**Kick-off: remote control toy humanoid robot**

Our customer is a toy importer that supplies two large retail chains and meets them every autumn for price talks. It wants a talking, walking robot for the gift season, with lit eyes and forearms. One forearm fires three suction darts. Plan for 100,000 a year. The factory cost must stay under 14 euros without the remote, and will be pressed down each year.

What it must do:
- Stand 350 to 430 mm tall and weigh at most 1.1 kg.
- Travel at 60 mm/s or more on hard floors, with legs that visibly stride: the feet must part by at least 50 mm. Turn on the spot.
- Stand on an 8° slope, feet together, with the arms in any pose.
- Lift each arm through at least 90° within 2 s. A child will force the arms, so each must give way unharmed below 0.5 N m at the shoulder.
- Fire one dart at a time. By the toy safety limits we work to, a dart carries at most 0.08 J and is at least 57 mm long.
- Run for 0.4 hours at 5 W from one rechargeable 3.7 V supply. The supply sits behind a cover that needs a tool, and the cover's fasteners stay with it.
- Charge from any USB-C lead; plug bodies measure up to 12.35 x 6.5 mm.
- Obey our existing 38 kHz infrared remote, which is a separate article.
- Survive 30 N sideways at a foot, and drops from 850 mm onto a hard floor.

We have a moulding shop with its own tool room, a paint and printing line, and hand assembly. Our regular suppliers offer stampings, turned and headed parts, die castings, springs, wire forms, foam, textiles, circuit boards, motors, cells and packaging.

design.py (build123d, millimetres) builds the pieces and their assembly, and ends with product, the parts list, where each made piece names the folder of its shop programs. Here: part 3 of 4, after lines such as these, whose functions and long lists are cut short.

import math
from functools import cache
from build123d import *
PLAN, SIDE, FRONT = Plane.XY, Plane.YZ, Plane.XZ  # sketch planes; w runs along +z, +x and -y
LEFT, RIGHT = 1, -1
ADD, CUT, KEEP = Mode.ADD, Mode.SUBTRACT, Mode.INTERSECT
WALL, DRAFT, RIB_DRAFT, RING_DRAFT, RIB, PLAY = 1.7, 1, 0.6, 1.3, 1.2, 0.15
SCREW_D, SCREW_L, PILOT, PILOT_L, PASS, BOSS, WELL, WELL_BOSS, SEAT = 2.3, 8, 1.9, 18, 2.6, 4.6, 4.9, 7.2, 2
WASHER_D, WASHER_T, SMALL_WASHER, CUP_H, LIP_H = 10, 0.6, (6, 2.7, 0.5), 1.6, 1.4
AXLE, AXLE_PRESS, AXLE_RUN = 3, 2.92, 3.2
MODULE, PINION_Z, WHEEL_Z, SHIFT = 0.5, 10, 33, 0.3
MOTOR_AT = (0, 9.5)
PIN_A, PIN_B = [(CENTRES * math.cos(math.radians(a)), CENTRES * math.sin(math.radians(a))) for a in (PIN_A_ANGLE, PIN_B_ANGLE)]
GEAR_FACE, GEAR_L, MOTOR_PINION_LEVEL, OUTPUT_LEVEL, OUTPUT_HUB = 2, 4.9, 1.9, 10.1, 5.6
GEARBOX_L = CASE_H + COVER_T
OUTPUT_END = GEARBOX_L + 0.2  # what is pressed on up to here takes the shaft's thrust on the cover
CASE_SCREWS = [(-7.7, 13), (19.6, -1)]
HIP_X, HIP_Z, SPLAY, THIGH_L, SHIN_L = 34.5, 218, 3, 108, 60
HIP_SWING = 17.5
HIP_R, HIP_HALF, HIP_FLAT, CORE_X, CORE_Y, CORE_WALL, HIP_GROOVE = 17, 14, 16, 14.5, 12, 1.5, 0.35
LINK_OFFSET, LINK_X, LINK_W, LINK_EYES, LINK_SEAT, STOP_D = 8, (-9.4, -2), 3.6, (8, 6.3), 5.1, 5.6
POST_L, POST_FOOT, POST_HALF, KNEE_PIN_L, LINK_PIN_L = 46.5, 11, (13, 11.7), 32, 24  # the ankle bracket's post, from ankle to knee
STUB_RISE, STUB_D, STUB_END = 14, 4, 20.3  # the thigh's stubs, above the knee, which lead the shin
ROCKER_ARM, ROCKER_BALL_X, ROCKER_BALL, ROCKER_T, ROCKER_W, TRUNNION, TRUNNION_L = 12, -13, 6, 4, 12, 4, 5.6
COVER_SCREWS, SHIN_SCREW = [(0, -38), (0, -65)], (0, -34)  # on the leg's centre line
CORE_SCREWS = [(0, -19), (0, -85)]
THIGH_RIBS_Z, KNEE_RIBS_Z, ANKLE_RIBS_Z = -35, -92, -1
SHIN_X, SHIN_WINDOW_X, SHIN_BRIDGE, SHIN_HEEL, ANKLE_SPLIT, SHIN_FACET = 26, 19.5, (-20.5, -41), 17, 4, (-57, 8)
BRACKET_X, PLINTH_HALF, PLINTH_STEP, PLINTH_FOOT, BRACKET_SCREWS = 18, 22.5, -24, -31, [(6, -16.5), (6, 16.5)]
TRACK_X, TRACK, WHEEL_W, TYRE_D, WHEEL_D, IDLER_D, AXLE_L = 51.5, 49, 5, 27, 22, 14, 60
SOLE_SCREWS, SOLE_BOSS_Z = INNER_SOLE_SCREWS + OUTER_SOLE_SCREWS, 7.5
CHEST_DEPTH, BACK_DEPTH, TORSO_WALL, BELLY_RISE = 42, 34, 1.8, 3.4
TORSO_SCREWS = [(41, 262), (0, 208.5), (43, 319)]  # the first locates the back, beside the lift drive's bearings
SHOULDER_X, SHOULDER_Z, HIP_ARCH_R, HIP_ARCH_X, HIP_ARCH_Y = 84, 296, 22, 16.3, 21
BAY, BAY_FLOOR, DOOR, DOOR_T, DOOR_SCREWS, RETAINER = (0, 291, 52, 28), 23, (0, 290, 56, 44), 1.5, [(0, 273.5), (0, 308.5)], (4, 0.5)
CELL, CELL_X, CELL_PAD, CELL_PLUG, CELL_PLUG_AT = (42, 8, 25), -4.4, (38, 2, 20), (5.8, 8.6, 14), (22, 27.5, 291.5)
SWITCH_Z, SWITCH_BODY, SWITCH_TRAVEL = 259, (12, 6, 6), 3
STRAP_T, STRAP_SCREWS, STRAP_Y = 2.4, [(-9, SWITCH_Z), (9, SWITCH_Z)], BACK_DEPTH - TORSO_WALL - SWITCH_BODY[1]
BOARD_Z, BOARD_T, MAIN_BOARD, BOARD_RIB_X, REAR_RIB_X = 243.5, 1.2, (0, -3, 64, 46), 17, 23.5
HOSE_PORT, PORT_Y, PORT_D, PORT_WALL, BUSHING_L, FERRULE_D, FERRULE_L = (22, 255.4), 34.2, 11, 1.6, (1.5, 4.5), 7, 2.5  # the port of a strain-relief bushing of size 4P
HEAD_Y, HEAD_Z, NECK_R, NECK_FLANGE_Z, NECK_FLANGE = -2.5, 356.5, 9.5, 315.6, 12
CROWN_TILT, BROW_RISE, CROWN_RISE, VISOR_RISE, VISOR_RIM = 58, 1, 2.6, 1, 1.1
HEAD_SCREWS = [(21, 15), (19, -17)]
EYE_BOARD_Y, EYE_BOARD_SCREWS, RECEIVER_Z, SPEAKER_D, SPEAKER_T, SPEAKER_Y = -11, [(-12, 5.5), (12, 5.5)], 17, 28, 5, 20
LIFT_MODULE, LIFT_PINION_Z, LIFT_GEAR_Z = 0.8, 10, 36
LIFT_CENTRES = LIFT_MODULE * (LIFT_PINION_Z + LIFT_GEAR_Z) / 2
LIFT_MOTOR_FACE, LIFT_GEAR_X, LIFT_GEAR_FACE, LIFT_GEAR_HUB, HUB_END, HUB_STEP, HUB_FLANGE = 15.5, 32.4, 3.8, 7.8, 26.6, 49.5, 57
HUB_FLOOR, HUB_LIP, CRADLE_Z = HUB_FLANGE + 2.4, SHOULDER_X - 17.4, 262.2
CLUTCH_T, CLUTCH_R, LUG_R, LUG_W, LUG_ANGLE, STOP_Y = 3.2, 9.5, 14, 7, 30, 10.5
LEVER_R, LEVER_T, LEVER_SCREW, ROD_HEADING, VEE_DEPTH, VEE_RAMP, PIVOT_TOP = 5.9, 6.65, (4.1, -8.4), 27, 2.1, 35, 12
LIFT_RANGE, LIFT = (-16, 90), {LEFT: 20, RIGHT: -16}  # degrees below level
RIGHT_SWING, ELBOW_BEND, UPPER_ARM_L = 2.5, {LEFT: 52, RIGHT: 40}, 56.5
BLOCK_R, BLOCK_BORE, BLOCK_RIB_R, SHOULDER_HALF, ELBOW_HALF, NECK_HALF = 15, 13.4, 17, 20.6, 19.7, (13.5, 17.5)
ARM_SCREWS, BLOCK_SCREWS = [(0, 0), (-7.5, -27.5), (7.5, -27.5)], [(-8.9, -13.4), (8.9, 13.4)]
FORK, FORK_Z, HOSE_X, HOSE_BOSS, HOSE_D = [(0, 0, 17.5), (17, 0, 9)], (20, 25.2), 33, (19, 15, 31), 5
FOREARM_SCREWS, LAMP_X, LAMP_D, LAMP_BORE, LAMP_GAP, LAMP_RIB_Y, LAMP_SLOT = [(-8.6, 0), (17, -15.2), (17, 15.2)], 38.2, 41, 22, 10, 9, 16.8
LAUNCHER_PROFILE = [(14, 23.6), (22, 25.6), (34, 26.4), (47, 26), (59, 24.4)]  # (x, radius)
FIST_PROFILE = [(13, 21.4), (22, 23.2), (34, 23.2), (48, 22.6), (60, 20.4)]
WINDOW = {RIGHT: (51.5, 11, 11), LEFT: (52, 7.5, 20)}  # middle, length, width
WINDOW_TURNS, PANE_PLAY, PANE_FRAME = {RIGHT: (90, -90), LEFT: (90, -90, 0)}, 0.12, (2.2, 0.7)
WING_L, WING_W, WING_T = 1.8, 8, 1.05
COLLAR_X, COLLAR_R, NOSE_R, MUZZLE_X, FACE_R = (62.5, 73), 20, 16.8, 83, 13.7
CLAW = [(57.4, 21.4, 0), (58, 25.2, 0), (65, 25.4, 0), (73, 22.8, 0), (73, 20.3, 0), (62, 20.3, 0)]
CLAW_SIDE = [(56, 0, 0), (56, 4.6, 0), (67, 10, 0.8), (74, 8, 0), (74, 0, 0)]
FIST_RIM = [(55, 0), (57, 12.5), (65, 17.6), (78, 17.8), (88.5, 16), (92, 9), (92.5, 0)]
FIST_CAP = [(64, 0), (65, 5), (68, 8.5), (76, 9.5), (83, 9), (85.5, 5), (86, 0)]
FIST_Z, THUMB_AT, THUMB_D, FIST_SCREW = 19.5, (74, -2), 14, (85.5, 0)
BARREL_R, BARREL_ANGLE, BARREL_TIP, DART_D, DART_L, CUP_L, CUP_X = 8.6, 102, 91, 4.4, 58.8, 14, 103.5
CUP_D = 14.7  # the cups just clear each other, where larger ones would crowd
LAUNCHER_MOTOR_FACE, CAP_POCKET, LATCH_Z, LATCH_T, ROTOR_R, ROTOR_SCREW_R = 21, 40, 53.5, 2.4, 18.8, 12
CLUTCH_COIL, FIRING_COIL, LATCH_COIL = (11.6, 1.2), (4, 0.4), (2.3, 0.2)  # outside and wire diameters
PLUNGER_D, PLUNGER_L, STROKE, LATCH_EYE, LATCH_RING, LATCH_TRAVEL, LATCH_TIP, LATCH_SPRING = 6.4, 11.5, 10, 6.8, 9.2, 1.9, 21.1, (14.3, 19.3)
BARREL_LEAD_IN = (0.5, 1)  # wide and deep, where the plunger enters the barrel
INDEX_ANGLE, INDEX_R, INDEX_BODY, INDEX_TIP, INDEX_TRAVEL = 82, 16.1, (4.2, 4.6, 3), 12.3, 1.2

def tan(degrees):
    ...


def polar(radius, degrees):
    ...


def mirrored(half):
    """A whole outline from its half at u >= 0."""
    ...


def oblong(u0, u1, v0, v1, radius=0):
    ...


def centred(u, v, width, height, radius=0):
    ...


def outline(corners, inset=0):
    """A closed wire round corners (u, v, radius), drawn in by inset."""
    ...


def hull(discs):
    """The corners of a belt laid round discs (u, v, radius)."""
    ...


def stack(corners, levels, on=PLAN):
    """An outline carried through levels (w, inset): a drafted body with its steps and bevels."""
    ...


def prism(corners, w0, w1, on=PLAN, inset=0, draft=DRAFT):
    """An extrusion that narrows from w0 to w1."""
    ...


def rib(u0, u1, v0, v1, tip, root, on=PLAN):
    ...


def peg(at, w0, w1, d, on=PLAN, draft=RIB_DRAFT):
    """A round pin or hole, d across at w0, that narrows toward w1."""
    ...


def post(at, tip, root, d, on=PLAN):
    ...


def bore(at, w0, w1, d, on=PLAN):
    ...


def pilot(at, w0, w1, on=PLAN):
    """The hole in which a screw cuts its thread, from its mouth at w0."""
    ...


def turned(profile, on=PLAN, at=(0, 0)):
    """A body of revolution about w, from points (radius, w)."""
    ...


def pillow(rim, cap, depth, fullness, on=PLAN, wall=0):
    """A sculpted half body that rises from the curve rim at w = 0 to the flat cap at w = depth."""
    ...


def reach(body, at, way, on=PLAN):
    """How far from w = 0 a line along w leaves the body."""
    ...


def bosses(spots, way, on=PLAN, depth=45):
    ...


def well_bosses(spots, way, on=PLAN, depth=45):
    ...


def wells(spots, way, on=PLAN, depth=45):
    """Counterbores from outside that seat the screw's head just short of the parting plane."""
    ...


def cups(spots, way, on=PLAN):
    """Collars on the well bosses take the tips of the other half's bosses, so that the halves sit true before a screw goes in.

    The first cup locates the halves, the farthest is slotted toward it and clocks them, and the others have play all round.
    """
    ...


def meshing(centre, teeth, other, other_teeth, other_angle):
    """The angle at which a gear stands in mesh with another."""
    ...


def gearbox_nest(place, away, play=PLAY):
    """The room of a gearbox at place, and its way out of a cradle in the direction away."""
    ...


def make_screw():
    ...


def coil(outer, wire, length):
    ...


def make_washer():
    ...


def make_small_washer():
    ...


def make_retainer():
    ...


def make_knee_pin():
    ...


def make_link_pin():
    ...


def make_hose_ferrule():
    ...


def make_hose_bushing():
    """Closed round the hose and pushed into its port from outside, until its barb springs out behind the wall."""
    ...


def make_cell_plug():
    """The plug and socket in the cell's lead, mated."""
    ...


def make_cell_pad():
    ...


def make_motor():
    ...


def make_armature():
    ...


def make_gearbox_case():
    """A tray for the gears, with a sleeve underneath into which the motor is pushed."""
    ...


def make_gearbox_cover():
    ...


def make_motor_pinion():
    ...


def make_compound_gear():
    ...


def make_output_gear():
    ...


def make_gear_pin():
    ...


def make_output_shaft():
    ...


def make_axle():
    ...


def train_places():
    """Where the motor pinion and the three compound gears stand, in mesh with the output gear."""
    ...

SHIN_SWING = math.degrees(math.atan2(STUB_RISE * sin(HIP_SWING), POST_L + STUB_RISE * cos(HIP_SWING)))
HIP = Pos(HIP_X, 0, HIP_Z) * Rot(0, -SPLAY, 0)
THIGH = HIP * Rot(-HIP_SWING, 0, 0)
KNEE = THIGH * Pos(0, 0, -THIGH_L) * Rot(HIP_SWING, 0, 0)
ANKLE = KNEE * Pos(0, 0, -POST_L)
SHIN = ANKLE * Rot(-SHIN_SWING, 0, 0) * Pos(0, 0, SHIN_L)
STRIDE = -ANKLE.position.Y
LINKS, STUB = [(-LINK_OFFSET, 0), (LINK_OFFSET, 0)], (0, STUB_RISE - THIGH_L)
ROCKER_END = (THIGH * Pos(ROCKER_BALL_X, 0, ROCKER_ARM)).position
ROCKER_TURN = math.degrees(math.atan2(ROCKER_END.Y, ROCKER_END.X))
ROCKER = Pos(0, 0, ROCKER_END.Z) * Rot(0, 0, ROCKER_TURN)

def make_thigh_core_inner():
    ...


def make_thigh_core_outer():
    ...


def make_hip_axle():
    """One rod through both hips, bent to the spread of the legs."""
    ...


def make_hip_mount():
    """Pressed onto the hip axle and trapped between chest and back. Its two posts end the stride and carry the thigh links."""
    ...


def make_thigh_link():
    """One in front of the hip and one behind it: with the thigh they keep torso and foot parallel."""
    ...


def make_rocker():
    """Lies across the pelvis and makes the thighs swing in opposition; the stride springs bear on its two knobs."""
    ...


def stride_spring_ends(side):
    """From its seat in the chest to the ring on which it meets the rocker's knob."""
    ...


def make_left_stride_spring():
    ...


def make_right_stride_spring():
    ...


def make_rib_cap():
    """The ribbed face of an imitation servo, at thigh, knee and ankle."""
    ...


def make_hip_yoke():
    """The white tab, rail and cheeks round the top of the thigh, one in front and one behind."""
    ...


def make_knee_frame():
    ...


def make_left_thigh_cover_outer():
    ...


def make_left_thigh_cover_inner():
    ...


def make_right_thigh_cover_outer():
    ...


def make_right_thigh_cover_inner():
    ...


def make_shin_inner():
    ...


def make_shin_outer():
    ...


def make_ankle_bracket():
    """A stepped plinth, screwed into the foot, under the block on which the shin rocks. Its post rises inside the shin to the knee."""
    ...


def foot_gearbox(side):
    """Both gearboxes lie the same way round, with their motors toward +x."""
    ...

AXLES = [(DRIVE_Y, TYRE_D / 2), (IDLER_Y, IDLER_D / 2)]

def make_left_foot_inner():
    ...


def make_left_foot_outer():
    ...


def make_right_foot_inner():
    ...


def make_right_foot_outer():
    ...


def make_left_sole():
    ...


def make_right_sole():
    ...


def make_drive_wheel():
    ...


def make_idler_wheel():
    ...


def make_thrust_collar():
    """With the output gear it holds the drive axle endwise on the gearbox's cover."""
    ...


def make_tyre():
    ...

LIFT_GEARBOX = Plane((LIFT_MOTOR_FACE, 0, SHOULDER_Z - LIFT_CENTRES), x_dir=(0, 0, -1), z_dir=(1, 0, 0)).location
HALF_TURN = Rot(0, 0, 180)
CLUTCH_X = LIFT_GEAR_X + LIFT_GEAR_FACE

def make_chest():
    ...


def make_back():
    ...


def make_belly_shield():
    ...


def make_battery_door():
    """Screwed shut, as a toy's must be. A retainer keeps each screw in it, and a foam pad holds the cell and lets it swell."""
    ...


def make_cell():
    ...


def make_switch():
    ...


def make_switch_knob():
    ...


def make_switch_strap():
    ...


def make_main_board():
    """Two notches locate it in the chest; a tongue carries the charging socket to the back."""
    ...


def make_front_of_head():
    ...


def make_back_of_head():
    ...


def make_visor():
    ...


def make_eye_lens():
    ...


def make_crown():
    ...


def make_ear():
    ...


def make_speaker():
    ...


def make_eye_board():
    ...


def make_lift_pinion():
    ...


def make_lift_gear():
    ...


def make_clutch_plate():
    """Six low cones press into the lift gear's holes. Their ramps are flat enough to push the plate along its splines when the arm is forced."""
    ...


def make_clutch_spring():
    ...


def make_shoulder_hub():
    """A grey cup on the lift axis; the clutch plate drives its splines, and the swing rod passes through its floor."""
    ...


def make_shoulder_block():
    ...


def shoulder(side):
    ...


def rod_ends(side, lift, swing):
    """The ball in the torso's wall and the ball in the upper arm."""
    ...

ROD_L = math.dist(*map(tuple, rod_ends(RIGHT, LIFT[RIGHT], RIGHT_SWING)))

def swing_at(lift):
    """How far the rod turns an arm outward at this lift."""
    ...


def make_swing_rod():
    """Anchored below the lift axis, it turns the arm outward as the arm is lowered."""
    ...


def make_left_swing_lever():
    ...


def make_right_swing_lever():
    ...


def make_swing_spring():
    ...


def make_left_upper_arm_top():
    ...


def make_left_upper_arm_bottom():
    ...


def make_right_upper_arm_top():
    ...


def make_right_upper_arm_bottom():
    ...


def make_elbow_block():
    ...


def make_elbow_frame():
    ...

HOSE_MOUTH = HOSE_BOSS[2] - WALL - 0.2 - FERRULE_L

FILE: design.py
def forearm_body(side, facing, sweep=180, wall=0):
    """The forearm turned about its axis, over sweep degrees about facing (90 is the top)."""
    belly = [(x + wall * (k == 0), r - wall) for k, (x, r) in enumerate(LAUNCHER_PROFILE if side == RIGHT else FIST_PROFILE)]
    if side == RIGHT:
        belly[-1] = (belly[-1][0] - 0.5 * wall, belly[-1][1])
        tip = [(COLLAR_X[0] - 0.3 - wall, COLLAR_R + 0.2), (COLLAR_X[0] - 0.15 - wall, 18.3 - wall), (COLLAR_X[1] - 0.3 - wall, 18.3 - wall), (COLLAR_X[1] - wall, NOSE_R - wall), (MUZZLE_X - 1.6 - 0.3 * wall, NOSE_R - wall), (MUZZLE_X - 0.2 - wall, NOSE_R - 1.4 - 0.6 * wall), (MUZZLE_X + 0.6 - wall, 0)]
    else:
        tip = [(belly[-1][0] + 3 - wall, 15 - wall), (belly[-1][0] + 4 - wall, 0)]
    rear = [(7 + wall, 0), (10.5 + wall, 17 - 0.5 * wall), belly[0]]
    section = Face(Wire([Edge.make_spline(belly), *Wire.make_polygon([belly[-1], *tip, *rear], close=False).edges()]))
    return Solid.revolve(section.rotate(Axis.X, facing - sweep / 2), sweep, Axis.X)


def fork_plate(way, wall=0):
    levels = [(FORK_Z[0] - wall, wall), (FORK_Z[1] - 2.2 - 0.6 * wall, wall + 0.1), (FORK_Z[1] - 0.6 - 0.9 * wall, wall + 0.9), (FORK_Z[1] - wall, wall + 2.4)]
    return stack(hull(FORK), [(way * z, inset) for z, inset in levels])


def fork_gap(way):
    return prism(hull(FORK), 0, way * FORK_Z[0], inset=-0.45)


def hose_hole(side):
    return peg((HOSE_X, 0), -side * 28.6, -side * 34, HOSE_D + 0.1, FRONT, -12)


def hose_boss(side, way, wall=0):
    """A low cone with a raised disc on its face."""
    base, top, out = HOSE_BOSS
    disc = [] if wall else [(top / 2 - 2, out - 0.2), (top / 2 - 2.3, out + 0.3)]
    section = Face(Wire.make_polygon([(0, 20 - wall), (base / 2 + 1 - wall, 20 - wall), (top / 2 + 0.5 - wall, out - 0.9 - wall), (top / 2 - 0.4 - wall, out - 0.3 - wall), *disc, (0, out - wall + 0.4 * (not wall))]))
    return Solid.revolve(section, 180, Axis.Y).rotate(Axis.Y, 0 if way < 0 else 180).rotate(Axis.Z, 0 if side == LEFT else 180).translate((HOSE_X, 0, 0))


def pane_outline(side):
    """A lamp window, as seen from above."""
    x, length, width = WINDOW[side]
    half = [(x - length / 2 + 0.8, width / 2, 0.8), (x + length / 2 - 0.8, width / 2 - 0.8, 0.8), (x + length / 2, 0, 0)]
    return [(x - length / 2, 0, 0), *half, *[(u, -v, r) for u, v, r in half[1::-1]]]


def pane(side, inset=0):
    return prism(pane_outline(side), 12, 30, inset=inset, draft=0)


def pane_frame(way, turn):
    """The bevelled frame round a window of the launcher."""
    width, rise = PANE_FRAME
    with BuildPart() as frame:
        add(forearm_body(RIGHT, 90 * way, wall=-rise))
        add(Rot(turn, 0, 0) * stack(pane_outline(RIGHT), [(22, -width - 1.2), (28, 1.2 - width)]), mode=KEEP)
    return frame.part


def wing_fingers(side, way):
    """Slotted ribs that hold the wings of the side windows against the wall."""
    middle, length, _ = WINDOW[side]
    behind, found = forearm_body(side, 90, wall=WALL + WING_T), []
    for x in (middle - (length + WING_L) / 2, middle + (length + WING_L) / 2):
        y = reach(behind, (x + RIB / 2, WING_W / 2), 1) - 0.08
        for out in (-1, 1):
            with BuildPart() as finger:
                add(rib(x - RIB / 2, x + RIB / 2, out * (y - 1.1), out * 30, way * 0.5, way * 30))
                add(prism(oblong(x - 2, x + 2, out * y, out * 32), way * (WING_W / 2 + 0.15), 0, draft=-DRAFT), mode=CUT)
            found.append(finger.part)
    return found


def fist_body(way, wall=0):
    whole = lambda half: [*half, *[(u, -v) for u, v in half[-2:0:-1]]]
    return pillow(whole(FIST_RIM), whole(FIST_CAP), way * FIST_Z, 2.8, wall=wall)


def thumb_hollow(wall=0):
    u, v = THUMB_AT
    discs = [(u, v, THUMB_D / 2), (u + 1, v - 6.5, 3.4)]
    return stack(hull(discs), [(FIST_Z + 2, -0.5 - wall), (FIST_Z - 2, 0.3 - wall), (FIST_Z - 6 - 0.5 * wall, 1.2 - wall), (FIST_Z - 8.5 - wall, 2.9 - 0.6 * wall)])


def forearm(side, way):
    """Half of the launcher (right) or of the fist (left); its fork is keyed to the elbow block."""
    spots = FOREARM_SCREWS + [FIST_SCREW] * (side == LEFT)
    half_body = lambda wall: [forearm_body(side, 90 * way, wall=wall), fork_plate(way, wall), hose_boss(side, way, wall), *([fist_body(way, wall)] if side == LEFT else [])]
    with BuildPart() as ribs:
        for y in (-LAMP_RIB_Y, LAMP_RIB_Y):
            add(rib(LAMP_X - 2, LAMP_X + BOARD_T + 2, y - 0.6, y + 0.6, way * (LAMP_SLOT - 1.5), way * 30))
        add(prism(oblong(LAMP_X - 0.08, LAMP_X + BOARD_T + 0.08, -20, 20), 0, way * (LAMP_SLOT + 0.3), draft=0), mode=CUT)
        behind = side * (HOSE_MOUTH - 0.2 - RIB / 2)
        add(rib(HOSE_X - 10, HOSE_X + 10, behind - RIB / 2, behind + RIB / 2, 0, way * 10))  # traps the hose's ferrule in the boss
        add(bore((HOSE_X, 0), -behind - RIB, RIB - behind, HOSE_D + 0.7, FRONT), mode=CUT)
        if side == RIGHT:
            with BuildPart():
                add([rib(26, 26 + RIB, -14 if way < 0 else -6, 30, way * 3, way * 30), rib(18, 37, 14, 14 + RIB, way * 8, way * 30)])
                add(gearbox_nest(SIDE.offset(LAUNCHER_MOTOR_FACE).location, (0, 0, -way)), mode=CUT)
            if way < 0:
                add(rib(LATCH_Z + 0.3, LATCH_Z + LATCH_T - 0.3, -14, 14, LATCH_TRAVEL - 0.05 - LATCH_TIP, -30))  # the trip cam
    with BuildPart() as room:
        add(half_body(WALL))
        add(fork_gap(way))
        add([*ribs.part.solids(), *wing_fingers(side, way), *(bosses if way > 0 else well_bosses)(spots, way, depth=30)], mode=CUT)
        if side == LEFT and way > 0:
            add(thumb_hollow(WALL), mode=CUT)
    with BuildPart() as key:  # enters the elbow block's drum and neck
        tongue = Rot(0, 0, 90 + side * ELBOW_BEND[side]) * prism(oblong(-11.4, 11.4, 0, 9.6, 0.8), way * 17.6, way * (FORK_Z[1] - 1), draft=-RIB_DRAFT)
        add([peg((0, 0), way * 17.6, way * (FORK_Z[1] - 1), 2 * BLOCK_BORE - 0.35, draft=-RING_DRAFT), tongue])
        add(peg((0, 0), way * 17, way * 30, 2 * BLOCK_BORE - 2.7, draft=RING_DRAFT), mode=CUT)
    with BuildPart() as half:
        add(half_body(0))
        if side == RIGHT:
            add([pane_frame(way, turn) for turn in WINDOW_TURNS[side]])
            with BuildPart():  # two claws reach over the collar
                add([prism([(u, y * v, r) for u, v, r in CLAW], 0, way * 11, draft=3) for y in (-1, 1)])
                add(prism([(u, way * v, r) for u, v, r in CLAW_SIDE], -30, 30, FRONT, draft=0), mode=KEEP)
        add(room.part, mode=CUT)
        add([key.part, post(spots[0], 0, way * (FORK_Z[1] - 1), BOSS if way > 0 else WELL_BOSS - 0.2)])
        if way < 0:
            add(cups(spots[1:], -1))
        add([pilot(at, 0, 20 if at[0] < 0 else 12.5) for at in spots] if way > 0 else wells(spots, -1), mode=CUT)
        add([Rot(turn, 0, 0) * pane(side, -PANE_PLAY) for turn in WINDOW_TURNS[side] if turn or way > 0], mode=CUT)
        add(hose_hole(side), mode=CUT)
        if side == RIGHT:
            add(bore((0, 0), MUZZLE_X - 4, MUZZLE_X + 2, 2 * FACE_R + 0.4, SIDE), mode=CUT)
        elif way > 0:
            add(thumb_hollow(), mode=CUT)
    return half.part


def make_launcher_top():
    return forearm(RIGHT, 1)


def make_launcher_bottom():
    return forearm(RIGHT, -1)


def make_fist_top():
    return forearm(LEFT, 1)


def make_fist_bottom():
    return forearm(LEFT, -1)


def window(side):
    """Fitted from inside: two wings lie behind the wall."""
    x, length, _ = WINDOW[side]
    with BuildPart() as wings:
        add(forearm_body(side, 90, 60, WALL + 0.05))
        add(prism(centred(x, 0, length + 2 * WING_L, WING_W, 0.8), 12, 30, draft=0), mode=KEEP)
    with BuildPart() as lens:
        add(forearm_body(side, 90, 120, -0.15))
        add(pane(side), mode=KEEP)
        add(wings.part)
        add(forearm_body(side, 90, 130, WALL + WING_T), mode=CUT)
    return lens.part


def make_launcher_window():
    return window(RIGHT)


def make_fist_window():
    return window(LEFT)


def make_lamp_board():
    with BuildPart() as board:
        with BuildSketch():
            Circle(LAMP_D / 2)
            Circle(LAMP_BORE / 2, mode=CUT)
            Rectangle(LAMP_GAP, LAMP_D, align=(Align.CENTER, Align.MAX), mode=CUT)  # drops over the rotor's hub
            with GridLocations(2 * LAMP_RIB_Y, 2 * (LAMP_SLOT + 3), 2, 2):
                SlotOverall(6, 1.6, rotation=90, mode=CUT)
        extrude(amount=BOARD_T)
    return board.part


# Launcher

BARRELS = [Rot(0, 0, 120 * k) for k in range(3)]
ROTOR_SCREWS = [polar(ROTOR_SCREW_R, 60 + 120 * k) for k in range(3)]
FLANGE_Z, PLUNGER_Z = LATCH_Z + LATCH_T + 0.15, LATCH_Z - 0.05 - PLUNGER_L
PLUNGER_STOP, CAP_HUB = PLUNGER_Z + PLUNGER_L + STROKE, LAUNCHER_MOTOR_FACE + OUTPUT_END
DART_Z = PLUNGER_Z + PLUNGER_L + 0.1  # the tail rests on the plunger's gate mark
EYE_R = BARREL_R + (LATCH_EYE - DART_D) / 2  # where the latch's eye stands when it bears on a dart


def make_muzzle_collar():
    start, end = COLLAR_X
    with BuildPart() as collar:
        add(turned([(18.55, start), (COLLAR_R, start), (COLLAR_R - 0.15, end - 0.4), (COLLAR_R - 0.7, end + 0.8), (18.3, end + 1), (18.1, end + 2), (NOSE_R + 0.15, end + 2.2), (NOSE_R + 0.15, end + 0.05), (18.44, end - 0.28)]))
    return collar.part


def make_rotor():
    """Three barrels on a flange; a lead-in takes each plunger as it leaves its latch, and the step in the bore stops it."""
    face, room, (flare, depth) = MUZZLE_X - 2, PLUNGER_D / 2 + 0.15, BARREL_LEAD_IN
    outside = [(0, FLANGE_Z), (4.6, FLANGE_Z), (4.3, face), (3.95, face), (3.85, BARREL_TIP - 3.4), (3.4, BARREL_TIP - 3), (3.35, BARREL_TIP), (0, BARREL_TIP)]
    inside = [(0, FLANGE_Z), (room + flare, FLANGE_Z), (room + 0.07, FLANGE_Z + depth), (room, PLUNGER_STOP), (DART_D / 2 + 0.38, PLUNGER_STOP), (DART_D / 2 + 0.12, BARREL_TIP), (0, BARREL_TIP)]
    with BuildPart() as rotor:
        add([bore((0, 0), FLANGE_Z, FLANGE_Z + 1.5, 2 * ROTOR_R), *[place * turned(outside, at=(BARREL_R, 0)) for place in BARRELS]])
        add([peg(at, FLANGE_Z, w, BOSS + 0.1) for at in ROTOR_SCREWS for w in (LATCH_Z, FLANGE_Z + 5)])
        add([*[place * turned(inside, at=(BARREL_R, 0)) for place in BARRELS], *[pilot(at, LATCH_Z, FLANGE_Z + 5) for at in ROTOR_SCREWS]], mode=CUT)
        flutes = [peg(polar(4.5, angle), BARREL_TIP - 2, face + 3.5, 2) for angle in range(30, 360, 60)]
        add([place * Pos(BARREL_R, 0) * flute for place in BARRELS for flute in flutes], mode=CUT)
    return rotor.part


def make_rotor_cap():
    """Pressed onto the output shaft: three spring pockets, which are also the index switch's cams, and a guide and spring post for each latch."""
    plate, top = LATCH_Z - 1.6, FLANGE_Z - 0.05
    with BuildPart() as cap:
        add([bore((0, 0), plate, LATCH_Z, 2 * ROTOR_R), peg((0, 0), plate, CAP_HUB, 8.8), bore((0, 0), LATCH_Z, top, 2 * (EYE_R - LATCH_TRAVEL - 0.02) - LATCH_RING)])
        for place in BARRELS:
            add([place * peg((BARREL_R, 0), plate, CAP_POCKET, 9.5), place * rib(LATCH_SPRING[0] - 1.05, LATCH_SPRING[0], -1.1, 1.1, top, LATCH_Z)])
            add([place * rib(15, 18.3, y - 0.6, y + 0.6, top, LATCH_Z) for y in (-3.75, 3.75)])
            add(place * peg((BARREL_R, 0), LATCH_Z, CAP_POCKET + 1.5, PLUNGER_D + 0.65), mode=CUT)
        add([bore((0, 0), CAP_HUB, CAP_HUB + 7.5, AXLE_PRESS), peg((0, 0), top, CAP_HUB + 7.5, 3.8), *[bore(at, plate, LATCH_Z, PASS) for at in ROTOR_SCREWS]], mode=CUT)
    return cap.part


def make_index_switch():
    length, width, height = INDEX_BODY
    with BuildPart() as switch:
        Box(length, width, height, align=(Align.CENTER, Align.CENTER, Align.MIN))
        add([prism(oblong(-length, 0, -0.85, 0.85), 0.85, 2.55, draft=0), prism(oblong(-1.02, INDEX_TRAVEL + 0.02, -1.5, 1.5), 0.85, 2.55, draft=0)], mode=CUT)
    return switch.part


def make_index_plunger():
    with BuildPart() as plunger:
        add([prism(oblong(INDEX_TIP - INDEX_R, 0, -0.8, 0.8, 0.75), 0.9, 2.5, draft=0), prism(oblong(-1, 0, -1.4, 1.4), 0.9, 2.5, draft=0)])
    return plunger.part


def make_muzzle_face():
    with BuildPart() as face:
        with BuildSketch(PLAN.offset(MUZZLE_X - 2)):
            Circle(FACE_R)
            with PolarLocations(BARREL_R, 3):
                Circle(4, mode=CUT)
        extrude(amount=2)
    return face.part


def make_latch():
    """A keyhole slider: it stands in front of the cocked plunger, and its spring pinches the dart's tail, until the cam pushes its tip in."""
    overrun = LATCH_TRAVEL - (EYE_R - BARREL_R)
    with BuildPart() as latch:
        with BuildSketch(PLAN.offset(LATCH_Z + 0.05)):
            add(Face(outline([(12, -3, 0), (19.5, -3, 1), (LATCH_TIP + 0.85, 0, 3), (19.5, 3, 1), (12, 3, 0)])))
            with Locations((EYE_R + overrun / 2, 0)):
                SlotCenterToCenter(overrun, LATCH_RING)
                SlotCenterToCenter(overrun, LATCH_EYE, mode=CUT)
            add(Face(outline(oblong(EYE_R, LATCH_SPRING[1], -1.3, 1.3))), mode=CUT)
        extrude(amount=LATCH_T - 0.05)
    return latch.part


def make_latch_spring():
    return coil(*LATCH_COIL, LATCH_SPRING[1] - LATCH_SPRING[0])


def make_plunger():
    with BuildPart() as plunger:
        add(post((0, 0), PLUNGER_L, 0, PLUNGER_D - 0.1))
        add(peg((0, 0), 0, PLUNGER_L - 1.4, 4.45), mode=CUT)
    return plunger.part


def make_firing_spring():
    return coil(*FIRING_COIL, PLUNGER_Z + PLUNGER_L - 1.4 - CAP_POCKET - 1.5)


def make_dart_shaft():
    r = DART_D / 2
    with BuildPart() as shaft:  # the cup is moulded into the neck near its tip
        add(turned([(0, 0), (r - 0.4, 0), (r, 0.4), (r, DART_L - 5), (r - 0.6, DART_L - 4.4), (r - 0.6, DART_L - 2.6), (r, DART_L - 2), (r, DART_L), (0, DART_L)]))
    return shaft.part


def make_dart_cup():
    stem, rim = DART_Z + DART_L - CUP_X, CUP_L
    with BuildPart() as cup:
        add(turned([(0, 0), (2.9, 0), (3, stem + 0.6), (5.6, stem + 2.6), (CUP_D / 2, rim - 0.7), (CUP_D / 2, rim), (CUP_D / 2 - 0.5, rim), (4.8, stem + 3.4), (2, stem + 1.8), (0, stem + 1.5)]))
        add(Pos(0, 0, DART_Z - CUP_X) * make_dart_shaft(), mode=CUT)
    return cup.part


# Places

SIDES = (LEFT, RIGHT)
TURN = {LEFT: Pos(), RIGHT: HALF_TURN}
FOOT = {side: Pos(0, -side * STRIDE, 0) for side in SIDES}
THIGHS = {LEFT: THIGH, RIGHT: HALF_TURN * THIGH * HALF_TURN}  # facing the front
HEAD = Pos(0, HEAD_Y, HEAD_Z)
HUB = {side: shoulder(side) * Rot(0, 90 - 90 * side, 0) for side in SIDES}
CLUTCH = {side: shoulder(side) * Rot(-LUG_ANGLE, 0, 0) * TURN[side] for side in SIDES}
SWING = {side: swing_at(LIFT[side]) for side in SIDES}
ARM = {side: shoulder(side) * Pos(side * SHOULDER_X, 0, 0) * Rot(0, 0, side * SWING[side]) for side in SIDES}
ELBOW = {side: ARM[side] * Pos(0, -UPPER_ARM_L, 0) for side in SIDES}
FOREARM = {side: ELBOW[side] * Rot(0, 0, -90 - side * ELBOW_BEND[side]) for side in SIDES}
ALONG = SIDE.location  # lays a piece's z along x
ROTOR = FOREARM[RIGHT] * ALONG * Rot(0, 0, BARREL_ANGLE)
CHAMBERS = [ROTOR * place * Pos(BARREL_R, 0, 0) for place in BARRELS]
ROD_ENDS = {side: rod_ends(side, LIFT[side], SWING[side]) for side in SIDES}
DRIVES = {
    "left wheels": FOOT[LEFT] * foot_gearbox(LEFT),
    "right wheels": FOOT[RIGHT] * foot_gearbox(RIGHT),
    "left lift": LIFT_GEARBOX,
    "right lift": HALF_TURN * LIFT_GEARBOX,
    "rotor": FOREARM[RIGHT] * SIDE.offset(LAUNCHER_MOTOR_FACE).location,
}
HOSE_ENDS = {side: (FOREARM[side] * Pos(HOSE_X, side * HOSE_MOUTH, 0) * Rot(-90 * side, 0, 0),  # in the forearm and in the back, looking out
                    Pos(side * HOSE_PORT[0], PORT_Y, HOSE_PORT[1]) * Rot(-90, 0, 0)) for side in SIDES}
TRAIN = train_places()
DRIVE_WHEELS = [FOOT[side] * Pos(side * (TRACK_X + TRACK / 2), *AXLES[0]) * ALONG for side in SIDES]
IDLER_WHEELS = [FOOT[side] * Pos(side * TRACK_X + way * TRACK / 2, *AXLES[1]) * ALONG for side in SIDES for way in (-1, 1)]
LINK_PLACES = [TURN[side] * HIP * Pos(0, *at) for side in SIDES for at in LINKS]
LAMP_BOARDS = {side: FOREARM[side] * SIDE.offset(LAMP_X).location for side in SIDES}
INDEX = LAMP_BOARDS[RIGHT] * Rot(0, 0, INDEX_ANGLE) * Pos(INDEX_R, 0, BOARD_T)
SHAFTS = [[FOOT[side] * Pos(side * TRACK_X - AXLE_L / 2, y, z) * ALONG for side in SIDES] for y, z in AXLES]
CAP_PLACES = [frame * Pos(0, -depth, z) for side in SIDES for frame, depth, z in (
    (THIGHS[side], CORE_Y + 0.02, THIGH_RIBS_Z), (THIGHS[side], CORE_Y + 0.02, KNEE_RIBS_Z), (TURN[side] * ANKLE * TURN[side], CORE_Y + 0.3, ANKLE_RIBS_Z))]


def lift_pinion_place(side):
    gear_angle = side * (LIFT[side] - LUG_ANGLE)
    angle = meshing((0, -LIFT_CENTRES), LIFT_PINION_Z, (0, 0), LIFT_GEAR_Z, gear_angle)
    return TURN[side] * Pos(LIFT_MOTOR_FACE + OUTPUT_END, 0, SHOULDER_Z - LIFT_CENTRES) * ALONG * Rot(0, 0, angle)


def along_rod(start, end):
    return Plane(start, x_dir=end - start, z_dir=(end - start).cross(Vector(0, 1, 0))).location


def stride_spring_place(side):
    seat, end = stride_spring_ends(side)
    return Plane(seat, z_dir=end - seat).location


def screws(frame, spots, w, on=PLAN, way=1):
    """Screws whose heads bear at w and look along way."""
    return [frame * on.location * Pos(*at, w) * Rot(90 - 90 * way, 0, 0) for at in spots]


SCREWS = {}
for drive, place in DRIVES.items():
    SCREWS[f"{drive} gearbox"] = screws(place, CASE_SCREWS, GEARBOX_L)

for side, name in zip(SIDES, ("left", "right")):
    SCREWS[f"{name} hip"] = screws(TURN[side] * HIP, LINKS, LINK_X[1] + 0.1 + SMALL_WASHER[2], SIDE)
    SCREWS[f"{name} core"] = screws(TURN[side] * THIGH, CORE_SCREWS, -SEAT, SIDE, -1)
    SCREWS[f"{name} cover"] = screws(TURN[side] * THIGH, COVER_SCREWS, -SEAT, SIDE, -1)
    SCREWS[f"{name} shin"] = screws(TURN[side] * SHIN, [SHIN_SCREW], -SEAT, SIDE, -1) + screws(TURN[side] * SHIN, [(0, -SHIN_L)], ANKLE_SPLIT - SEAT, SIDE, -1)
    SCREWS[f"{name} bracket"] = screws(TURN[side] * ANKLE, BRACKET_SCREWS, PLINTH_FOOT - WALL, way=-1)
    SCREWS[f"{name} sole"] = screws(FOOT[side], [(side * x, y) for x, y in SOLE_SCREWS], SOLE_BOSS_Z - SEAT, way=-1)
    SCREWS[f"{name} block"] = screws(HUB[side], BLOCK_SCREWS, HUB_FLOOR + 2.4 - SEAT, SIDE, -1)
    SCREWS[f"{name} clutch"] = screws(HUB[side], [(0, 0)], HUB_END - WASHER_T, SIDE, -1)
    SCREWS[f"{name} lever"] = screws(ARM[side], [(side * LEVER_SCREW[0], LEVER_SCREW[1])], LEVER_T + SMALL_WASHER[2])
    SCREWS[f"{name} upper arm"] = screws(ARM[side], ARM_SCREWS[:1], PIVOT_TOP - SEAT, way=-1) + screws(ARM[side], ARM_SCREWS[1:], -SEAT, way=-1)
    SCREWS[f"{name} forearm"] = screws(FOREARM[side], FOREARM_SCREWS + [FIST_SCREW] * (side == LEFT), -SEAT, way=-1)
SCREWS["rotor"] = screws(ROTOR, ROTOR_SCREWS, LATCH_Z - 1.6, way=-1)
SCREWS["eye board"] = screws(HEAD, EYE_BOARD_SCREWS, -EYE_BOARD_Y - BOARD_T, FRONT, -1)
SCREWS["head"] = screws(HEAD, mirrored(HEAD_SCREWS), -SEAT, FRONT, -1)
SCREWS["torso"] = screws(Pos(), mirrored(TORSO_SCREWS), -SEAT, FRONT, -1)
SCREWS["strap"] = screws(Pos(), STRAP_SCREWS, STRAP_T - STRAP_Y, FRONT)
SCREWS["door"] = screws(Pos(), DOOR_SCREWS, -BACK_DEPTH, FRONT, -1)


def copies(piece, places):
    return [place * piece for place in places]


def both(frame):
    return [TURN[side] * frame for side in SIDES]


def in_drives(place):
    return [drive * place for drive in DRIVES.values()]


if __name__ == "__main__":
    assembly = Compound(children=[
        Pos() * make_chest(),  # Chest-1
        Pos() * make_back(),  # Back-1
        Pos() * make_belly_shield(),  # Belly shield-1
        Pos() * make_battery_door(),  # Battery door-1
        *copies(make_retainer(), [Pos(x, BACK_DEPTH - DOOR_T, z) * FRONT.location for x, z in DOOR_SCREWS]),  # Retainer
        Pos(CELL_X, BACK_DEPTH - DOOR_T, BAY[1]) * make_cell_pad(),  # Cell pad-1
        Pos(CELL_X, BAY_FLOOR + CELL[1] / 2, BAY[1]) * make_cell(),  # Cell-1
        Pos(0, BACK_DEPTH - TORSO_WALL, SWITCH_Z) * make_switch(),  # Switch-1
        Pos(SWITCH_TRAVEL / 2, BACK_DEPTH - TORSO_WALL, SWITCH_Z) * make_switch_knob(),  # Switch knob-1
        Pos(0, STRAP_Y, SWITCH_Z) * FRONT.location * make_switch_strap(),  # Switch strap-1
        Pos(*CELL_PLUG_AT) * make_cell_plug(),  # Cell plug-1
        *copies(make_hose_ferrule(), [mouth for mouth, _ in HOSE_ENDS.values()]),  # Hose ferrule
        *copies(make_hose_bushing(), [port for _, port in HOSE_ENDS.values()]),  # Hose bushing
        Pos(*MAIN_BOARD[:2], BOARD_Z) * make_main_board(),  # Main board-1
        HEAD * make_front_of_head(),  # Front of head-1
        HEAD * make_back_of_head(),  # Back of head-1
        HEAD * make_visor(),  # Visor-1
        HEAD * make_eye_lens(),  # Eye lens-1
        HEAD * Rot(-CROWN_TILT, 0, 0) * make_crown(),  # Crown-1
        *copies(make_ear(), [HEAD, HEAD * Rot(0, 180, 0)]),  # Ear
        HEAD * FRONT.offset(-EYE_BOARD_Y - BOARD_T).location * make_eye_board(),  # Eye board-1
        HEAD * FRONT.offset(-SPEAKER_Y).location * make_speaker(),  # Speaker-1
        *copies(make_gearbox_case(), in_drives(Pos())),  # Gearbox case
        *copies(make_gearbox_cover(), in_drives(Pos())),  # Gearbox cover
        *copies(make_motor(), in_drives(Pos(*MOTOR_AT))),  # Motor
        *copies(make_armature(), in_drives(Pos(*MOTOR_AT))),  # Armature
        *copies(make_motor_pinion(), in_drives(TRAIN[0])),  # Motor pinion
        *copies(make_compound_gear(), [drive * place for drive in DRIVES.values() for place in TRAIN[1:]]),  # Compound gear
        *copies(make_gear_pin(), [drive * Pos(*at) for drive in DRIVES.values() for at in (PIN_A, PIN_B)]),  # Gear pin
        *copies(make_output_gear(), in_drives(Pos(0, 0, OUTPUT_LEVEL))),  # Output gear
        *copies(make_output_shaft(), in_drives(Pos())[2:]),  # Output shaft
        *copies(make_lift_pinion(), map(lift_pinion_place, SIDES)),  # Lift pinion
        *copies(make_lift_gear(), CLUTCH.values()),  # Lift gear
        *copies(make_clutch_plate(), CLUTCH.values()),  # Clutch plate
        *copies(make_clutch_spring(), [hub * Pos(CLUTCH_X + CLUTCH_T, 0, 0) * ALONG for hub in HUB.values()]),  # Clutch spring
        *copies(make_shoulder_hub(), HUB.values()),  # Shoulder hub
        *copies(make_shoulder_block(), [hub * Pos(SHOULDER_X, 0, 0) for hub in HUB.values()]),  # Shoulder block
        *copies(make_swing_rod(), [along_rod(*ends) for ends in ROD_ENDS.values()]),  # Swing rod
        ARM[LEFT] * make_left_swing_lever(),  # Left swing lever-1
        ARM[RIGHT] * make_right_swing_lever(),  # Right swing lever-1
        *copies(make_swing_spring(), [arm * Pos(0, 0, LEVER_T) for arm in ARM.values()]),  # Swing spring
        ARM[LEFT] * make_left_upper_arm_top(),  # Left upper arm top-1
        ARM[LEFT] * make_left_upper_arm_bottom(),  # Left upper arm bottom-1
        ARM[RIGHT] * make_right_upper_arm_top(),  # Right upper arm top-1
        ARM[RIGHT] * make_right_upper_arm_bottom(),  # Right upper arm bottom-1
        *copies(make_elbow_block(), [ELBOW[LEFT] * Rot(0, 180, 0), ELBOW[RIGHT]]),  # Elbow block
        *copies(make_elbow_frame(), ELBOW.values()),  # Elbow frame
        FOREARM[LEFT] * make_fist_top(),  # Fist top-1
        FOREARM[LEFT] * make_fist_bottom(),  # Fist bottom-1
        *copies(make_fist_window(), [FOREARM[LEFT] * Rot(turn, 0, 0) for turn in WINDOW_TURNS[LEFT]]),  # Fist window
        FOREARM[RIGHT] * make_launcher_top(),  # Launcher top-1
        FOREARM[RIGHT] * make_launcher_bottom(),  # Launcher bottom-1
        *copies(make_launcher_window(), [FOREARM[RIGHT] * Rot(turn, 0, 0) for turn in WINDOW_TURNS[RIGHT]]),  # Launcher window
        *copies(make_lamp_board(), LAMP_BOARDS.values()),  # Lamp board
        INDEX * make_index_switch(),  # Index switch-1
        INDEX * make_index_plunger(),  # Index plunger-1
        ROTOR * make_muzzle_collar(),  # Muzzle collar-1
        ROTOR * make_rotor(),  # Rotor-1
        ROTOR * make_rotor_cap(),  # Rotor cap-1
        ROTOR * make_muzzle_face(),  # Muzzle face-1
        *copies(make_latch(), [ROTOR * place for place in BARRELS]),  # Latch
        *copies(make_latch_spring(), [ROTOR * place * Pos(LATCH_SPRING[0], 0, (LATCH_Z + FLANGE_Z) / 2) * ALONG for place in BARRELS]),  # Latch spring
        *copies(make_plunger(), [place * Pos(0, 0, PLUNGER_Z) for place in CHAMBERS]),  # Plunger
        *copies(make_firing_spring(), [place * Pos(0, 0, CAP_POCKET + 1.5) for place in CHAMBERS]),  # Firing spring
        *copies(make_dart_shaft(), [place * Pos(0, 0, DART_Z) for place in CHAMBERS]),  # Dart shaft
        *copies(make_dart_cup(), [place * Pos(0, 0, CUP_X) for place in CHAMBERS]),  # Dart cup
        ROCKER * make_rocker(),  # Rocker-1
        stride_spring_place(LEFT) * make_left_stride_spring(),  # Left stride spring-1
        stride_spring_place(RIGHT) * make_right_stride_spring(),  # Right stride spring-1
        Pos(0, 0, HIP_Z - HIP_X * tan(SPLAY)) * make_hip_axle(),  # Hip axle-1
        *copies(make_hip_mount(), both(HIP)),  # Hip mount
        *copies(make_thigh_core_inner(), both(THIGH)),  # Thigh core inner
        *copies(make_thigh_core_outer(), both(THIGH)),  # Thigh core outer
        *copies(make_thigh_link(), [place * Rot(-HIP_SWING, 0, 0) for place in LINK_PLACES]),  # Thigh link
        *copies(make_knee_pin(), both(KNEE * Pos(-KNEE_PIN_L / 2, 0, 0) * ALONG)),  # Knee pin
        *copies(make_link_pin(), [knee * Pos(-LINK_PIN_L / 2, *at) * ALONG for knee in both(KNEE) for at in LINKS]),  # Link pin
        *copies(make_rib_cap(), CAP_PLACES),  # Rib cap
        *copies(make_hip_yoke(), [thigh * turn for thigh in THIGHS.values() for turn in TURN.values()]),  # Hip yoke
        *copies(make_knee_frame(), THIGHS.values()),  # Knee frame
        THIGHS[LEFT] * make_left_thigh_cover_outer(),  # Left thigh cover outer-1
        THIGHS[LEFT] * make_left_thigh_cover_inner(),  # Left thigh cover inner-1
        THIGHS[RIGHT] * make_right_thigh_cover_outer(),  # Right thigh cover outer-1
        THIGHS[RIGHT] * make_right_thigh_cover_inner(),  # Right thigh cover inner-1
        *copies(make_shin_inner(), both(SHIN)),  # Shin inner
        *copies(make_shin_outer(), both(SHIN)),  # Shin outer
        *copies(make_ankle_bracket(), both(ANKLE)),  # Ankle bracket
        FOOT[LEFT] * make_left_foot_inner(),  # Left foot inner-1
        FOOT[LEFT] * make_left_foot_outer(),  # Left foot outer-1
        FOOT[RIGHT] * make_right_foot_inner(),  # Right foot inner-1
        FOOT[RIGHT] * make_right_foot_outer(),  # Right foot outer-1
        FOOT[LEFT] * make_left_sole(),  # Left sole-1
        FOOT[RIGHT] * make_right_sole(),  # Right sole-1
        *copies(make_axle(), SHAFTS[0] + SHAFTS[1]),  # Axle
        *copies(make_thrust_collar(), in_drives(Pos(0, 0, OUTPUT_END))[:2]),  # Thrust collar
        *copies(make_drive_wheel(), DRIVE_WHEELS),  # Drive wheel
        *copies(make_tyre(), DRIVE_WHEELS),  # Tyre
        *copies(make_idler_wheel(), IDLER_WHEELS),  # Idler wheel
        *copies(make_washer(), [hub * Pos(HUB_END - WASHER_T, 0, 0) * ALONG for hub in HUB.values()]),  # Washer
        *copies(make_small_washer(), [place * Pos(0, 0, -SMALL_WASHER[2]) for key in ("left hip", "right hip", "left lever", "right lever") for place in SCREWS[key]]),  # Small washer
        *copies(make_screw(), [place for places in SCREWS.values() for place in places]),  # Screw
    ])

    X, Y, Z = Vector(1, 0, 0), Vector(0, 1, 0), Vector(0, 0, 1)
    NAMES, NUMBER = {LEFT: "left", RIGHT: "right"}, {LEFT: 1, RIGHT: 2}
    WHITE, BLACK, SILVER, NATURAL = "white plastic", "black plastic", "silver paint", "#ece8dc plastic"

    def point(frame, *local):
        return [round(v, 4) for v in (frame * Pos(*local)).position]

    def heading(frame, local):
        return [round(v, 6) for v in (frame * Pos(local)).position - frame.position]

    def numbered(name, *numbers):
        return [f"{name}-{n}" for n in numbers]

    def fixings(group):
        first = sum(len(SCREWS[key]) for key in list(SCREWS)[: list(SCREWS).index(group)])
        return numbered("Screw", *range(first + 1, first + 1 + len(SCREWS[group])))

    def made(material, finish, *names):
        return {name: {"folder": name.lower().replace(" ", "_"), "material": material, "finish": finish} for name in names}

    def handed(*names):
        return [f"{hand} {name}" for hand in ("Left", "Right") for name in names]

    MOTOR, SWITCH = "brushed DC motor, size 130, knurled shaft, 3-6 V, 6550 rpm and 1.15 A stalled at 3 V, with 100 nF across its tags", "slide switch SPDT, 2 A, 12 x 6 x 6"
    DETECTOR = "detector switch, surface mounted, side plunger with return spring, 5 V 10 mA, closes after 0.4 of 1.2 mm"
    pieces = {
        **made("ABS", WHITE, "Chest", "Back", "Battery door", "Front of head", "Back of head", "Fist top", "Fist bottom", "Launcher top", "Launcher bottom", "Hip yoke", "Shin inner", "Shin outer"),
        **made("ABS", WHITE, *handed("upper arm top", "upper arm bottom", "thigh cover outer", "thigh cover inner", "foot inner", "foot outer", "sole")),
        **made("ABS", BLACK, "Belly shield", "Ear", "Shoulder block", "Elbow block", "Thigh core inner", "Thigh core outer", "Rib cap", "Rotor", "Gearbox case", "Gearbox cover", "Switch strap"),
        **made("ABS", SILVER, "Elbow frame", "Knee frame", "Ankle bracket", "Muzzle collar", "Muzzle face"),
        **made("acetal (POM)", NATURAL, "Motor pinion", "Compound gear", "Output gear", "Lift pinion", "Lift gear", "Clutch plate", "Swing rod", "Rotor cap", "Latch", "Plunger"),
        **made("acetal (POM)", NATURAL, "Rocker", "Thigh link", "Thrust collar", "Drive wheel", "Idler wheel", *handed("swing lever")),
        **made("PA6-GF30", "#a9abb0 plastic", "Shoulder hub", "Hip mount"),
        **made("PC", "#23232b plastic", "Visor"), **made("PC", "#f01e24 plastic", "Eye lens"), **made("PC", "#2a8fe0 plastic", "Fist window", "Launcher window"),
        **made("PC", BLACK, "Crown"),  # dyed to pass infrared to the receiver
        **made("TPE", "black rubber", "Tyre"), **made("TPE", "#e0241c plastic", "Dart cup"), **made("PP", "#ffc61e plastic", "Dart shaft"),
        **made("cold-heading steel C10C", "nickel", "Axle", "Output shaft", "Gear pin"),
        **made("steel C45", "zinc steel", "Hip axle"),
        **made("spring steel", "steel", "Clutch spring", "Swing spring", "Latch spring", "Firing spring", *handed("stride spring")),
        **made("FR4", "green plastic", "Main board", "Eye board", "Lamp board"),
        "Motor": {"bought": MOTOR, "material": "steel", "finish": "zinc steel", "grams": 10},
        "Armature": {"bought": MOTOR, "material": "steel", "finish": "steel", "grams": 6},
        "Switch": {"bought": SWITCH, "material": "steel", "finish": "zinc steel", "grams": 0.8},
        "Switch knob": {"bought": SWITCH, "material": "PA6", "finish": BLACK, "grams": 0.1},
        "Index switch": {"bought": DETECTOR, "material": "PA6", "finish": BLACK, "grams": 0.08},
        "Index plunger": {"bought": DETECTOR, "material": "PA6", "finish": WHITE, "grams": 0.01},
        "Cell pad": {"bought": "self-adhesive foam pad, {} x {} x {}".format(*CELL_PAD), "material": "foam", "finish": "black rubber", "grams": 0.1},
        "Cell": {"bought": "lithium polymer cell 802540, 3.7 V 600 mAh 10C, with protection board and thermistor", "finish": "#3a6fc4 plastic", "grams": 16},
        "Speaker": {"bought": "speaker 28 mm, 8 ohm 0.5 W", "material": "steel", "finish": "zinc steel", "grams": 5},
        "Cell plug": {"bought": "in-line plug and socket, 3 pins, 2.5 mm, 3 A, keyed", "material": "PA6", "finish": WHITE, "grams": 0.6},
        "Hose ferrule": {"bought": f"toothed nylon clamp ring for hose, {HOSE_D} x {FERRULE_D} x {FERRULE_L}", "material": "PA6", "finish": BLACK, "grams": 0.1},
        "Hose bushing": {"bought": f"split nylon strain-relief bushing, snap-in, for {HOSE_D} mm cord and an {PORT_D} mm hole", "material": "PA6", "finish": BLACK, "grams": 0.3},
        "Retainer": {"bought": f"nylon retaining washer for a {SCREW_D} screw, {RETAINER[0]} x {RETAINER[1]}", "material": "PA6", "finish": NATURAL, "grams": 0.01},
        "Knee pin": {"bought": f"ISO2338 {AXLE}x{KNEE_PIN_L}"},
        "Link pin": {"bought": f"ISO2338 {AXLE}x{LINK_PIN_L}"},
        "Small washer": {"bought": "ISO7089 M2.5"},
        "Washer": {"bought": f"plain washer 2.5 x {WASHER_D} x {WASHER_T}", "material": "steel", "finish": "zinc steel", "grams": 0.35},
        "Screw": {"bought": f"TAPPING {SCREW_D}x{SCREW_L}"},
    }

    bodies = {"right foot": [], "torso": []}
    joins, joints, stops, loops, couples, followers, springs, drives, cables = [], [], [], [], [], [], [], [], []

    def joint(name, kind, on, moves, frame, axis=X, **more):
        joints.append({"name": name, "type": kind, "on": on, "moves": moves, "at": point(frame), "axis": heading(frame, axis), **more})

    def put(names, way=None, travel=0, frame=Pos()):
        return {"put": names, "from": heading(frame, way), "travel": travel} if way else {"put": names}

    def group(name, *steps):
        return {"group": name, "steps": list(steps)}

    def gearbox(drive, host, carrier, shaft, rated, peak, speed):
        """Enters one gearbox's bodies, hinges and meshes; gives the steps that build it."""
        n, frame = list(DRIVES).index(drive) + 1, DRIVES[drive]
        case, cover, motor, armature, pinion, output = [f"{name}-{n}" for name in ("Gearbox case", "Gearbox cover", "Motor", "Armature", "Motor pinion", "Output gear")]
        pins, gears = numbered("Gear pin", 2 * n - 1, 2 * n), numbered("Compound gear", 3 * n - 2, 3 * n - 1, 3 * n)
        bodies[host] += [case, cover, motor, *pins, *fixings(f"{drive} gearbox")]
        bodies[carrier] += [output, shaft]
        joins.extend([[motor, case, "press"], [pinion, armature, "press"], [output, shaft, "press"], *[[pin, case, "press"] for pin in pins]])
        last, last_gear = carrier, output
        for stage, place, members in [*[(f"gear {k}", TRAIN[k], [gears[k - 1]]) for k in (3, 2, 1)], ("motor", TRAIN[0], [pinion, armature])]:
            name = f"{drive} {stage}"
            bodies[name] = members
            joint(name, "hinge", host, name, frame * place, Z)
            couples.append({"follows": name, "drive": last, "ratio": -WHEEL_Z / PINION_Z, "between": [members[0], last_gear]})
            last, last_gear = name, members[0]
        drives.append({"joint": drive, "by": [motor, armature], "rated": rated, "peak": peak, "speed": speed})
        from_above = [[pinion], pins, *[[gear] for gear in gears], [shaft], [output], [cover], fixings(f"{drive} gearbox")]
        return [put([case]), put([motor, armature], -Z, 20, frame), *[put(names, Z, 45, frame) for names in from_above]]

    # Legs. The tree runs from the right foot up to the torso, and down again to the left foot.
    leg_groups = []

    for side in (RIGHT, LEFT):
        hand, n, turn = NAMES[side], NUMBER[side], TURN[side]
        hip, thigh, knee, shin_frame, ankle = [turn * frame for frame in (HIP, THIGH, KNEE, SHIN, ANKLE)]
        one, own = (lambda name: f"{name}-{n}"), (lambda name: f"{hand.title()} {name}-1")
        caps, bracket = numbered("Rib cap", 3 * n - 2, 3 * n - 1, 3 * n), one("Ankle bracket")
        yokes, idlers, links, link_pins, washers = [numbered(name, 2 * n - 1, 2 * n) for name in ("Hip yoke", "Idler wheel", "Thigh link", "Link pin", "Small washer")]
        cores, covers = [one("Thigh core inner"), one("Thigh core outer")], [own("thigh cover inner"), own("thigh cover outer")]
        bodies["torso"] += [one("Hip mount"), *washers, *fixings(f"{hand} hip")]
        bodies.update({
            f"{hand} thigh": [*cores, *covers, *caps[:2], *yokes, one("Knee frame"), *fixings(f"{hand} core"), *fixings(f"{hand} cover")],
            f"{hand} shin": [one("Shin inner"), one("Shin outer"), *fixings(f"{hand} shin")],
            f"{hand} foot": [own("sole"), own("foot inner"), own("foot outer"), bracket, one("Knee pin"), *link_pins, caps[2], *fixings(f"{hand} bracket"), *fixings(f"{hand} sole")],
            f"{hand} wheels": [one("Drive wheel"), one("Tyre"), one("Thrust collar")],
            f"{hand} idlers": [f"Axle-{n + 2}", *idlers],
        })
        joins += [[one("Hip mount"), "Hip axle-1", "press"], *[[pin, bracket, "press"] for pin in (one("Knee pin"), *link_pins)], [caps[2], bracket, "glue"]]
        joins += [[trim, cores[1], "glue"] for trim in (*caps[:2], *yokes, one("Knee frame"))]
        joins += [[one(name), one("Axle"), "press"] for name in ("Drive wheel", "Thrust collar")] + [[idler, f"Axle-{n + 2}", "press"] for idler in idlers]
        joins.append([one("Tyre"), one("Drive wheel"), "press"])
        chain = [("hip", "torso", f"{hand} thigh", hip, [0, 2 * HIP_SWING]), ("knee", f"{hand} thigh", f"{hand} foot", knee, [-2 * HIP_SWING, 0])]
        for name, upper, lower, frame, span in chain[::side]:
            joint(f"{hand} {name}", "hinge", *(upper, lower)[::side], frame, X * side, range=span)
        stops += [{"joint": f"{hand} hip", "at": at, "between": [cores[0], one("Hip mount")]} for at in (0, 2 * HIP_SWING)]
        joint(f"{hand} ankle", "hinge", f"{hand} foot", f"{hand} shin", ankle, range=[0, 2 * SHIN_SWING])
        loops.append({"between": [f"{hand} shin", f"{hand} thigh"], "type": "slot", "at": point(thigh, STUB_END - 2, *STUB), "axis": heading(thigh, X), "along": heading(shin_frame, Z)})
        for k, (link, at) in enumerate(zip(links, LINKS), 1):
            bodies[f"{hand} link {k}"] = [link]
            joint(f"{hand} link {k}", "hinge", "torso", f"{hand} link {k}", hip * Pos(sum(LINK_X) / 2, *at), range=[0, 2 * HIP_SWING])
            loops.append({"between": [f"{hand} link {k}", f"{hand} foot"], "at": point(knee, 0, *at), "axis": heading(knee, X)})
        loops.append({"between": [f"{hand} thigh", "rocker"], "type": "slot", "at": point(thigh, ROCKER_BALL_X, 0, ROCKER_ARM), "axis": heading(thigh, Z), "along": heading(thigh, X)})
        springs.append({"copy": own("stride spring"), **{key: [body, point(Pos(end))] for key, body, end in zip(("from", "to"), ("torso", "rocker"), stride_spring_ends(side))}})
        joint(f"{hand} wheels", "hinge", f"{hand} foot", f"{hand} wheels", DRIVES[f"{hand} wheels"], Z)
        joint(f"{hand} idlers", "hinge", f"{hand} foot", f"{hand} idlers", FOOT[side] * Pos(side * TRACK_X, *AXLES[1]), -X)
        leg_groups.append(group(  # the motor's lead is passed up through foot and bracket, and then laid in the open thigh
            f"{hand} leg",
            put([cores[0]]), put([one("Hip mount")], -X, 30, hip),
            group(f"{hand} drive", *gearbox(f"{hand} wheels", f"{hand} foot", f"{hand} wheels", one("Axle"), 0.06, 0.1, 293),
                  put([one("Thrust collar")], -X, 15), put([one("Drive wheel")], X * side, 15), put([one("Tyre")], X * side, 12)),
            group(f"{hand} idlers", put([f"Axle-{n + 2}"]), put(idlers[:1], -X, 15), put(idlers[1:], X, 15)),
            group(f"{hand} upper", put([bracket]), put(caps[2:], -Y, 20), put([own("foot inner")], -Z, 20, ankle), put(fixings(f"{hand} bracket"), -Z, 45, ankle), put([own("foot outer")], -Z, 45)),
            group(f"{hand} foot", put([own("sole")]), put([f"@{hand} drive"], Z, 25), put([f"@{hand} idlers"], Z, 20), put([f"@{hand} upper"], Z, 40), put(fixings(f"{hand} sole"), -Z, 20),
                  put([one("Knee pin")], X, 35, hip), put(links, Z, 15, thigh), put(link_pins, X, 30, hip)),
            put([f"@{hand} foot"], X, 20, hip), put(washers, X, 15, hip), put(fixings(f"{hand} hip"), X, 20, hip), put([cores[1]], X, 30, hip), put(fixings(f"{hand} core"), -X, 30, hip),
            put(caps[:2], -Y, 15, THIGHS[side]), put(yokes[:1], -Y, 25, THIGHS[side]), put(yokes[1:], Y, 25, THIGHS[side]), put([one("Knee frame")], -Y, 20, THIGHS[side]),
            put(covers[:1], -X, 30, hip), put(covers[1:], X, 30, hip), put(fixings(f"{hand} cover"), -X, 35, hip),
            put([one("Shin inner")], -X, 30, hip), put([one("Shin outer")], X, 30, hip), put(fixings(f"{hand} shin"), -X, 35, hip),
        ))
    bodies["torso"] += ["Hip axle-1", *numbered("Left stride spring", 1), *numbered("Right stride spring", 1)]
    bodies["rocker"] = ["Rocker-1"]
    joint("rocker", "turn-slide", "torso", "rocker", Pos(0, 0, ROCKER_END.Z), Z, range={"slide": [0, 0.6], "turn": [-2 * ROCKER_TURN, 0]})

    # Arms
    lift_groups = []
    for side in SIDES:
        hand, n, arm = NAMES[side], NUMBER[side], ARM[side]
        one, own = (lambda name: f"{name}-{n}"), (lambda name: f"{hand.title()} {name}-1")
        kind = "Fist" if side == LEFT else "Launcher"
        shells, windows = [f"{kind} top-1", f"{kind} bottom-1"], numbered(f"{kind} window", 1, 2, 3)[: len(WINDOW_TURNS[side])]
        saver = [own("swing lever"), one("Swing spring"), f"Small washer-{n + 4}", *fixings(f"{hand} lever")]
        bodies.update({
            f"{hand} shoulder": [*map(one, ("Shoulder hub", "Shoulder block", "Lift gear", "Clutch plate", "Clutch spring", "Washer")), *fixings(f"{hand} block"), *fixings(f"{hand} clutch")],
            f"{hand} arm": [own("upper arm top"), own("upper arm bottom"), *saver, *map(one, ("Elbow block", "Elbow frame", "Lamp board", "Hose ferrule")), *shells, *windows, *fixings(f"{hand} upper arm"), *fixings(f"{hand} forearm")],
            f"{hand} swing rod": [one("Swing rod")],
            f"{hand} lift shaft": [one("Lift pinion")],
        })
        joins.append([one("Lift pinion"), one("Output shaft"), "press"])
        span = [end - LIFT[side] for end in LIFT_RANGE]
        swings = sorted(side * (swing_at(lift) - SWING[side]) for lift in range(LIFT_RANGE[0], LIFT_RANGE[1] + 1))
        joint(f"{hand} lift", "hinge", "torso", f"{hand} shoulder", shoulder(side) * Pos(side * HUB_FLANGE, 0, 0), range=span)
        joint(f"{hand} swing", "hinge", f"{hand} shoulder", f"{hand} arm", arm, Z, range=[swings[0], swings[-1]])
        rod = along_rod(*ROD_ENDS[side])
        joint(f"{hand} swing rod", "ball", "torso", f"{hand} swing rod", rod, range=[-40, 40])
        loops.append({"between": [f"{hand} swing rod", f"{hand} arm"], "type": "ball", "at": point(rod, ROD_L, 0, 0), "axis": heading(arm, Z)})
        stops += [{"joint": f"{hand} lift", "at": at, "between": [one("Clutch plate"), shell]} for at, shell in zip(span, ("Back-1", "Chest-1"))]
        joint(f"{hand} lift shaft", "hinge", "torso", f"{hand} lift shaft", DRIVES[f"{hand} lift"] * Pos(0, 0, OUTPUT_LEVEL), Z)
        couples.append({"follows": f"{hand} lift shaft", "drive": f"{hand} lift", "ratio": -side * LIFT_GEAR_Z / LIFT_PINION_Z, "between": [one("Lift pinion"), one("Lift gear")]})
        lift_groups.append(group(f"{hand} lift drive", *gearbox(f"{hand} lift", "torso", f"{hand} lift shaft", one("Output shaft"), 0.25, 0.35, 80), put([one("Lift pinion")], X * side, 15)))
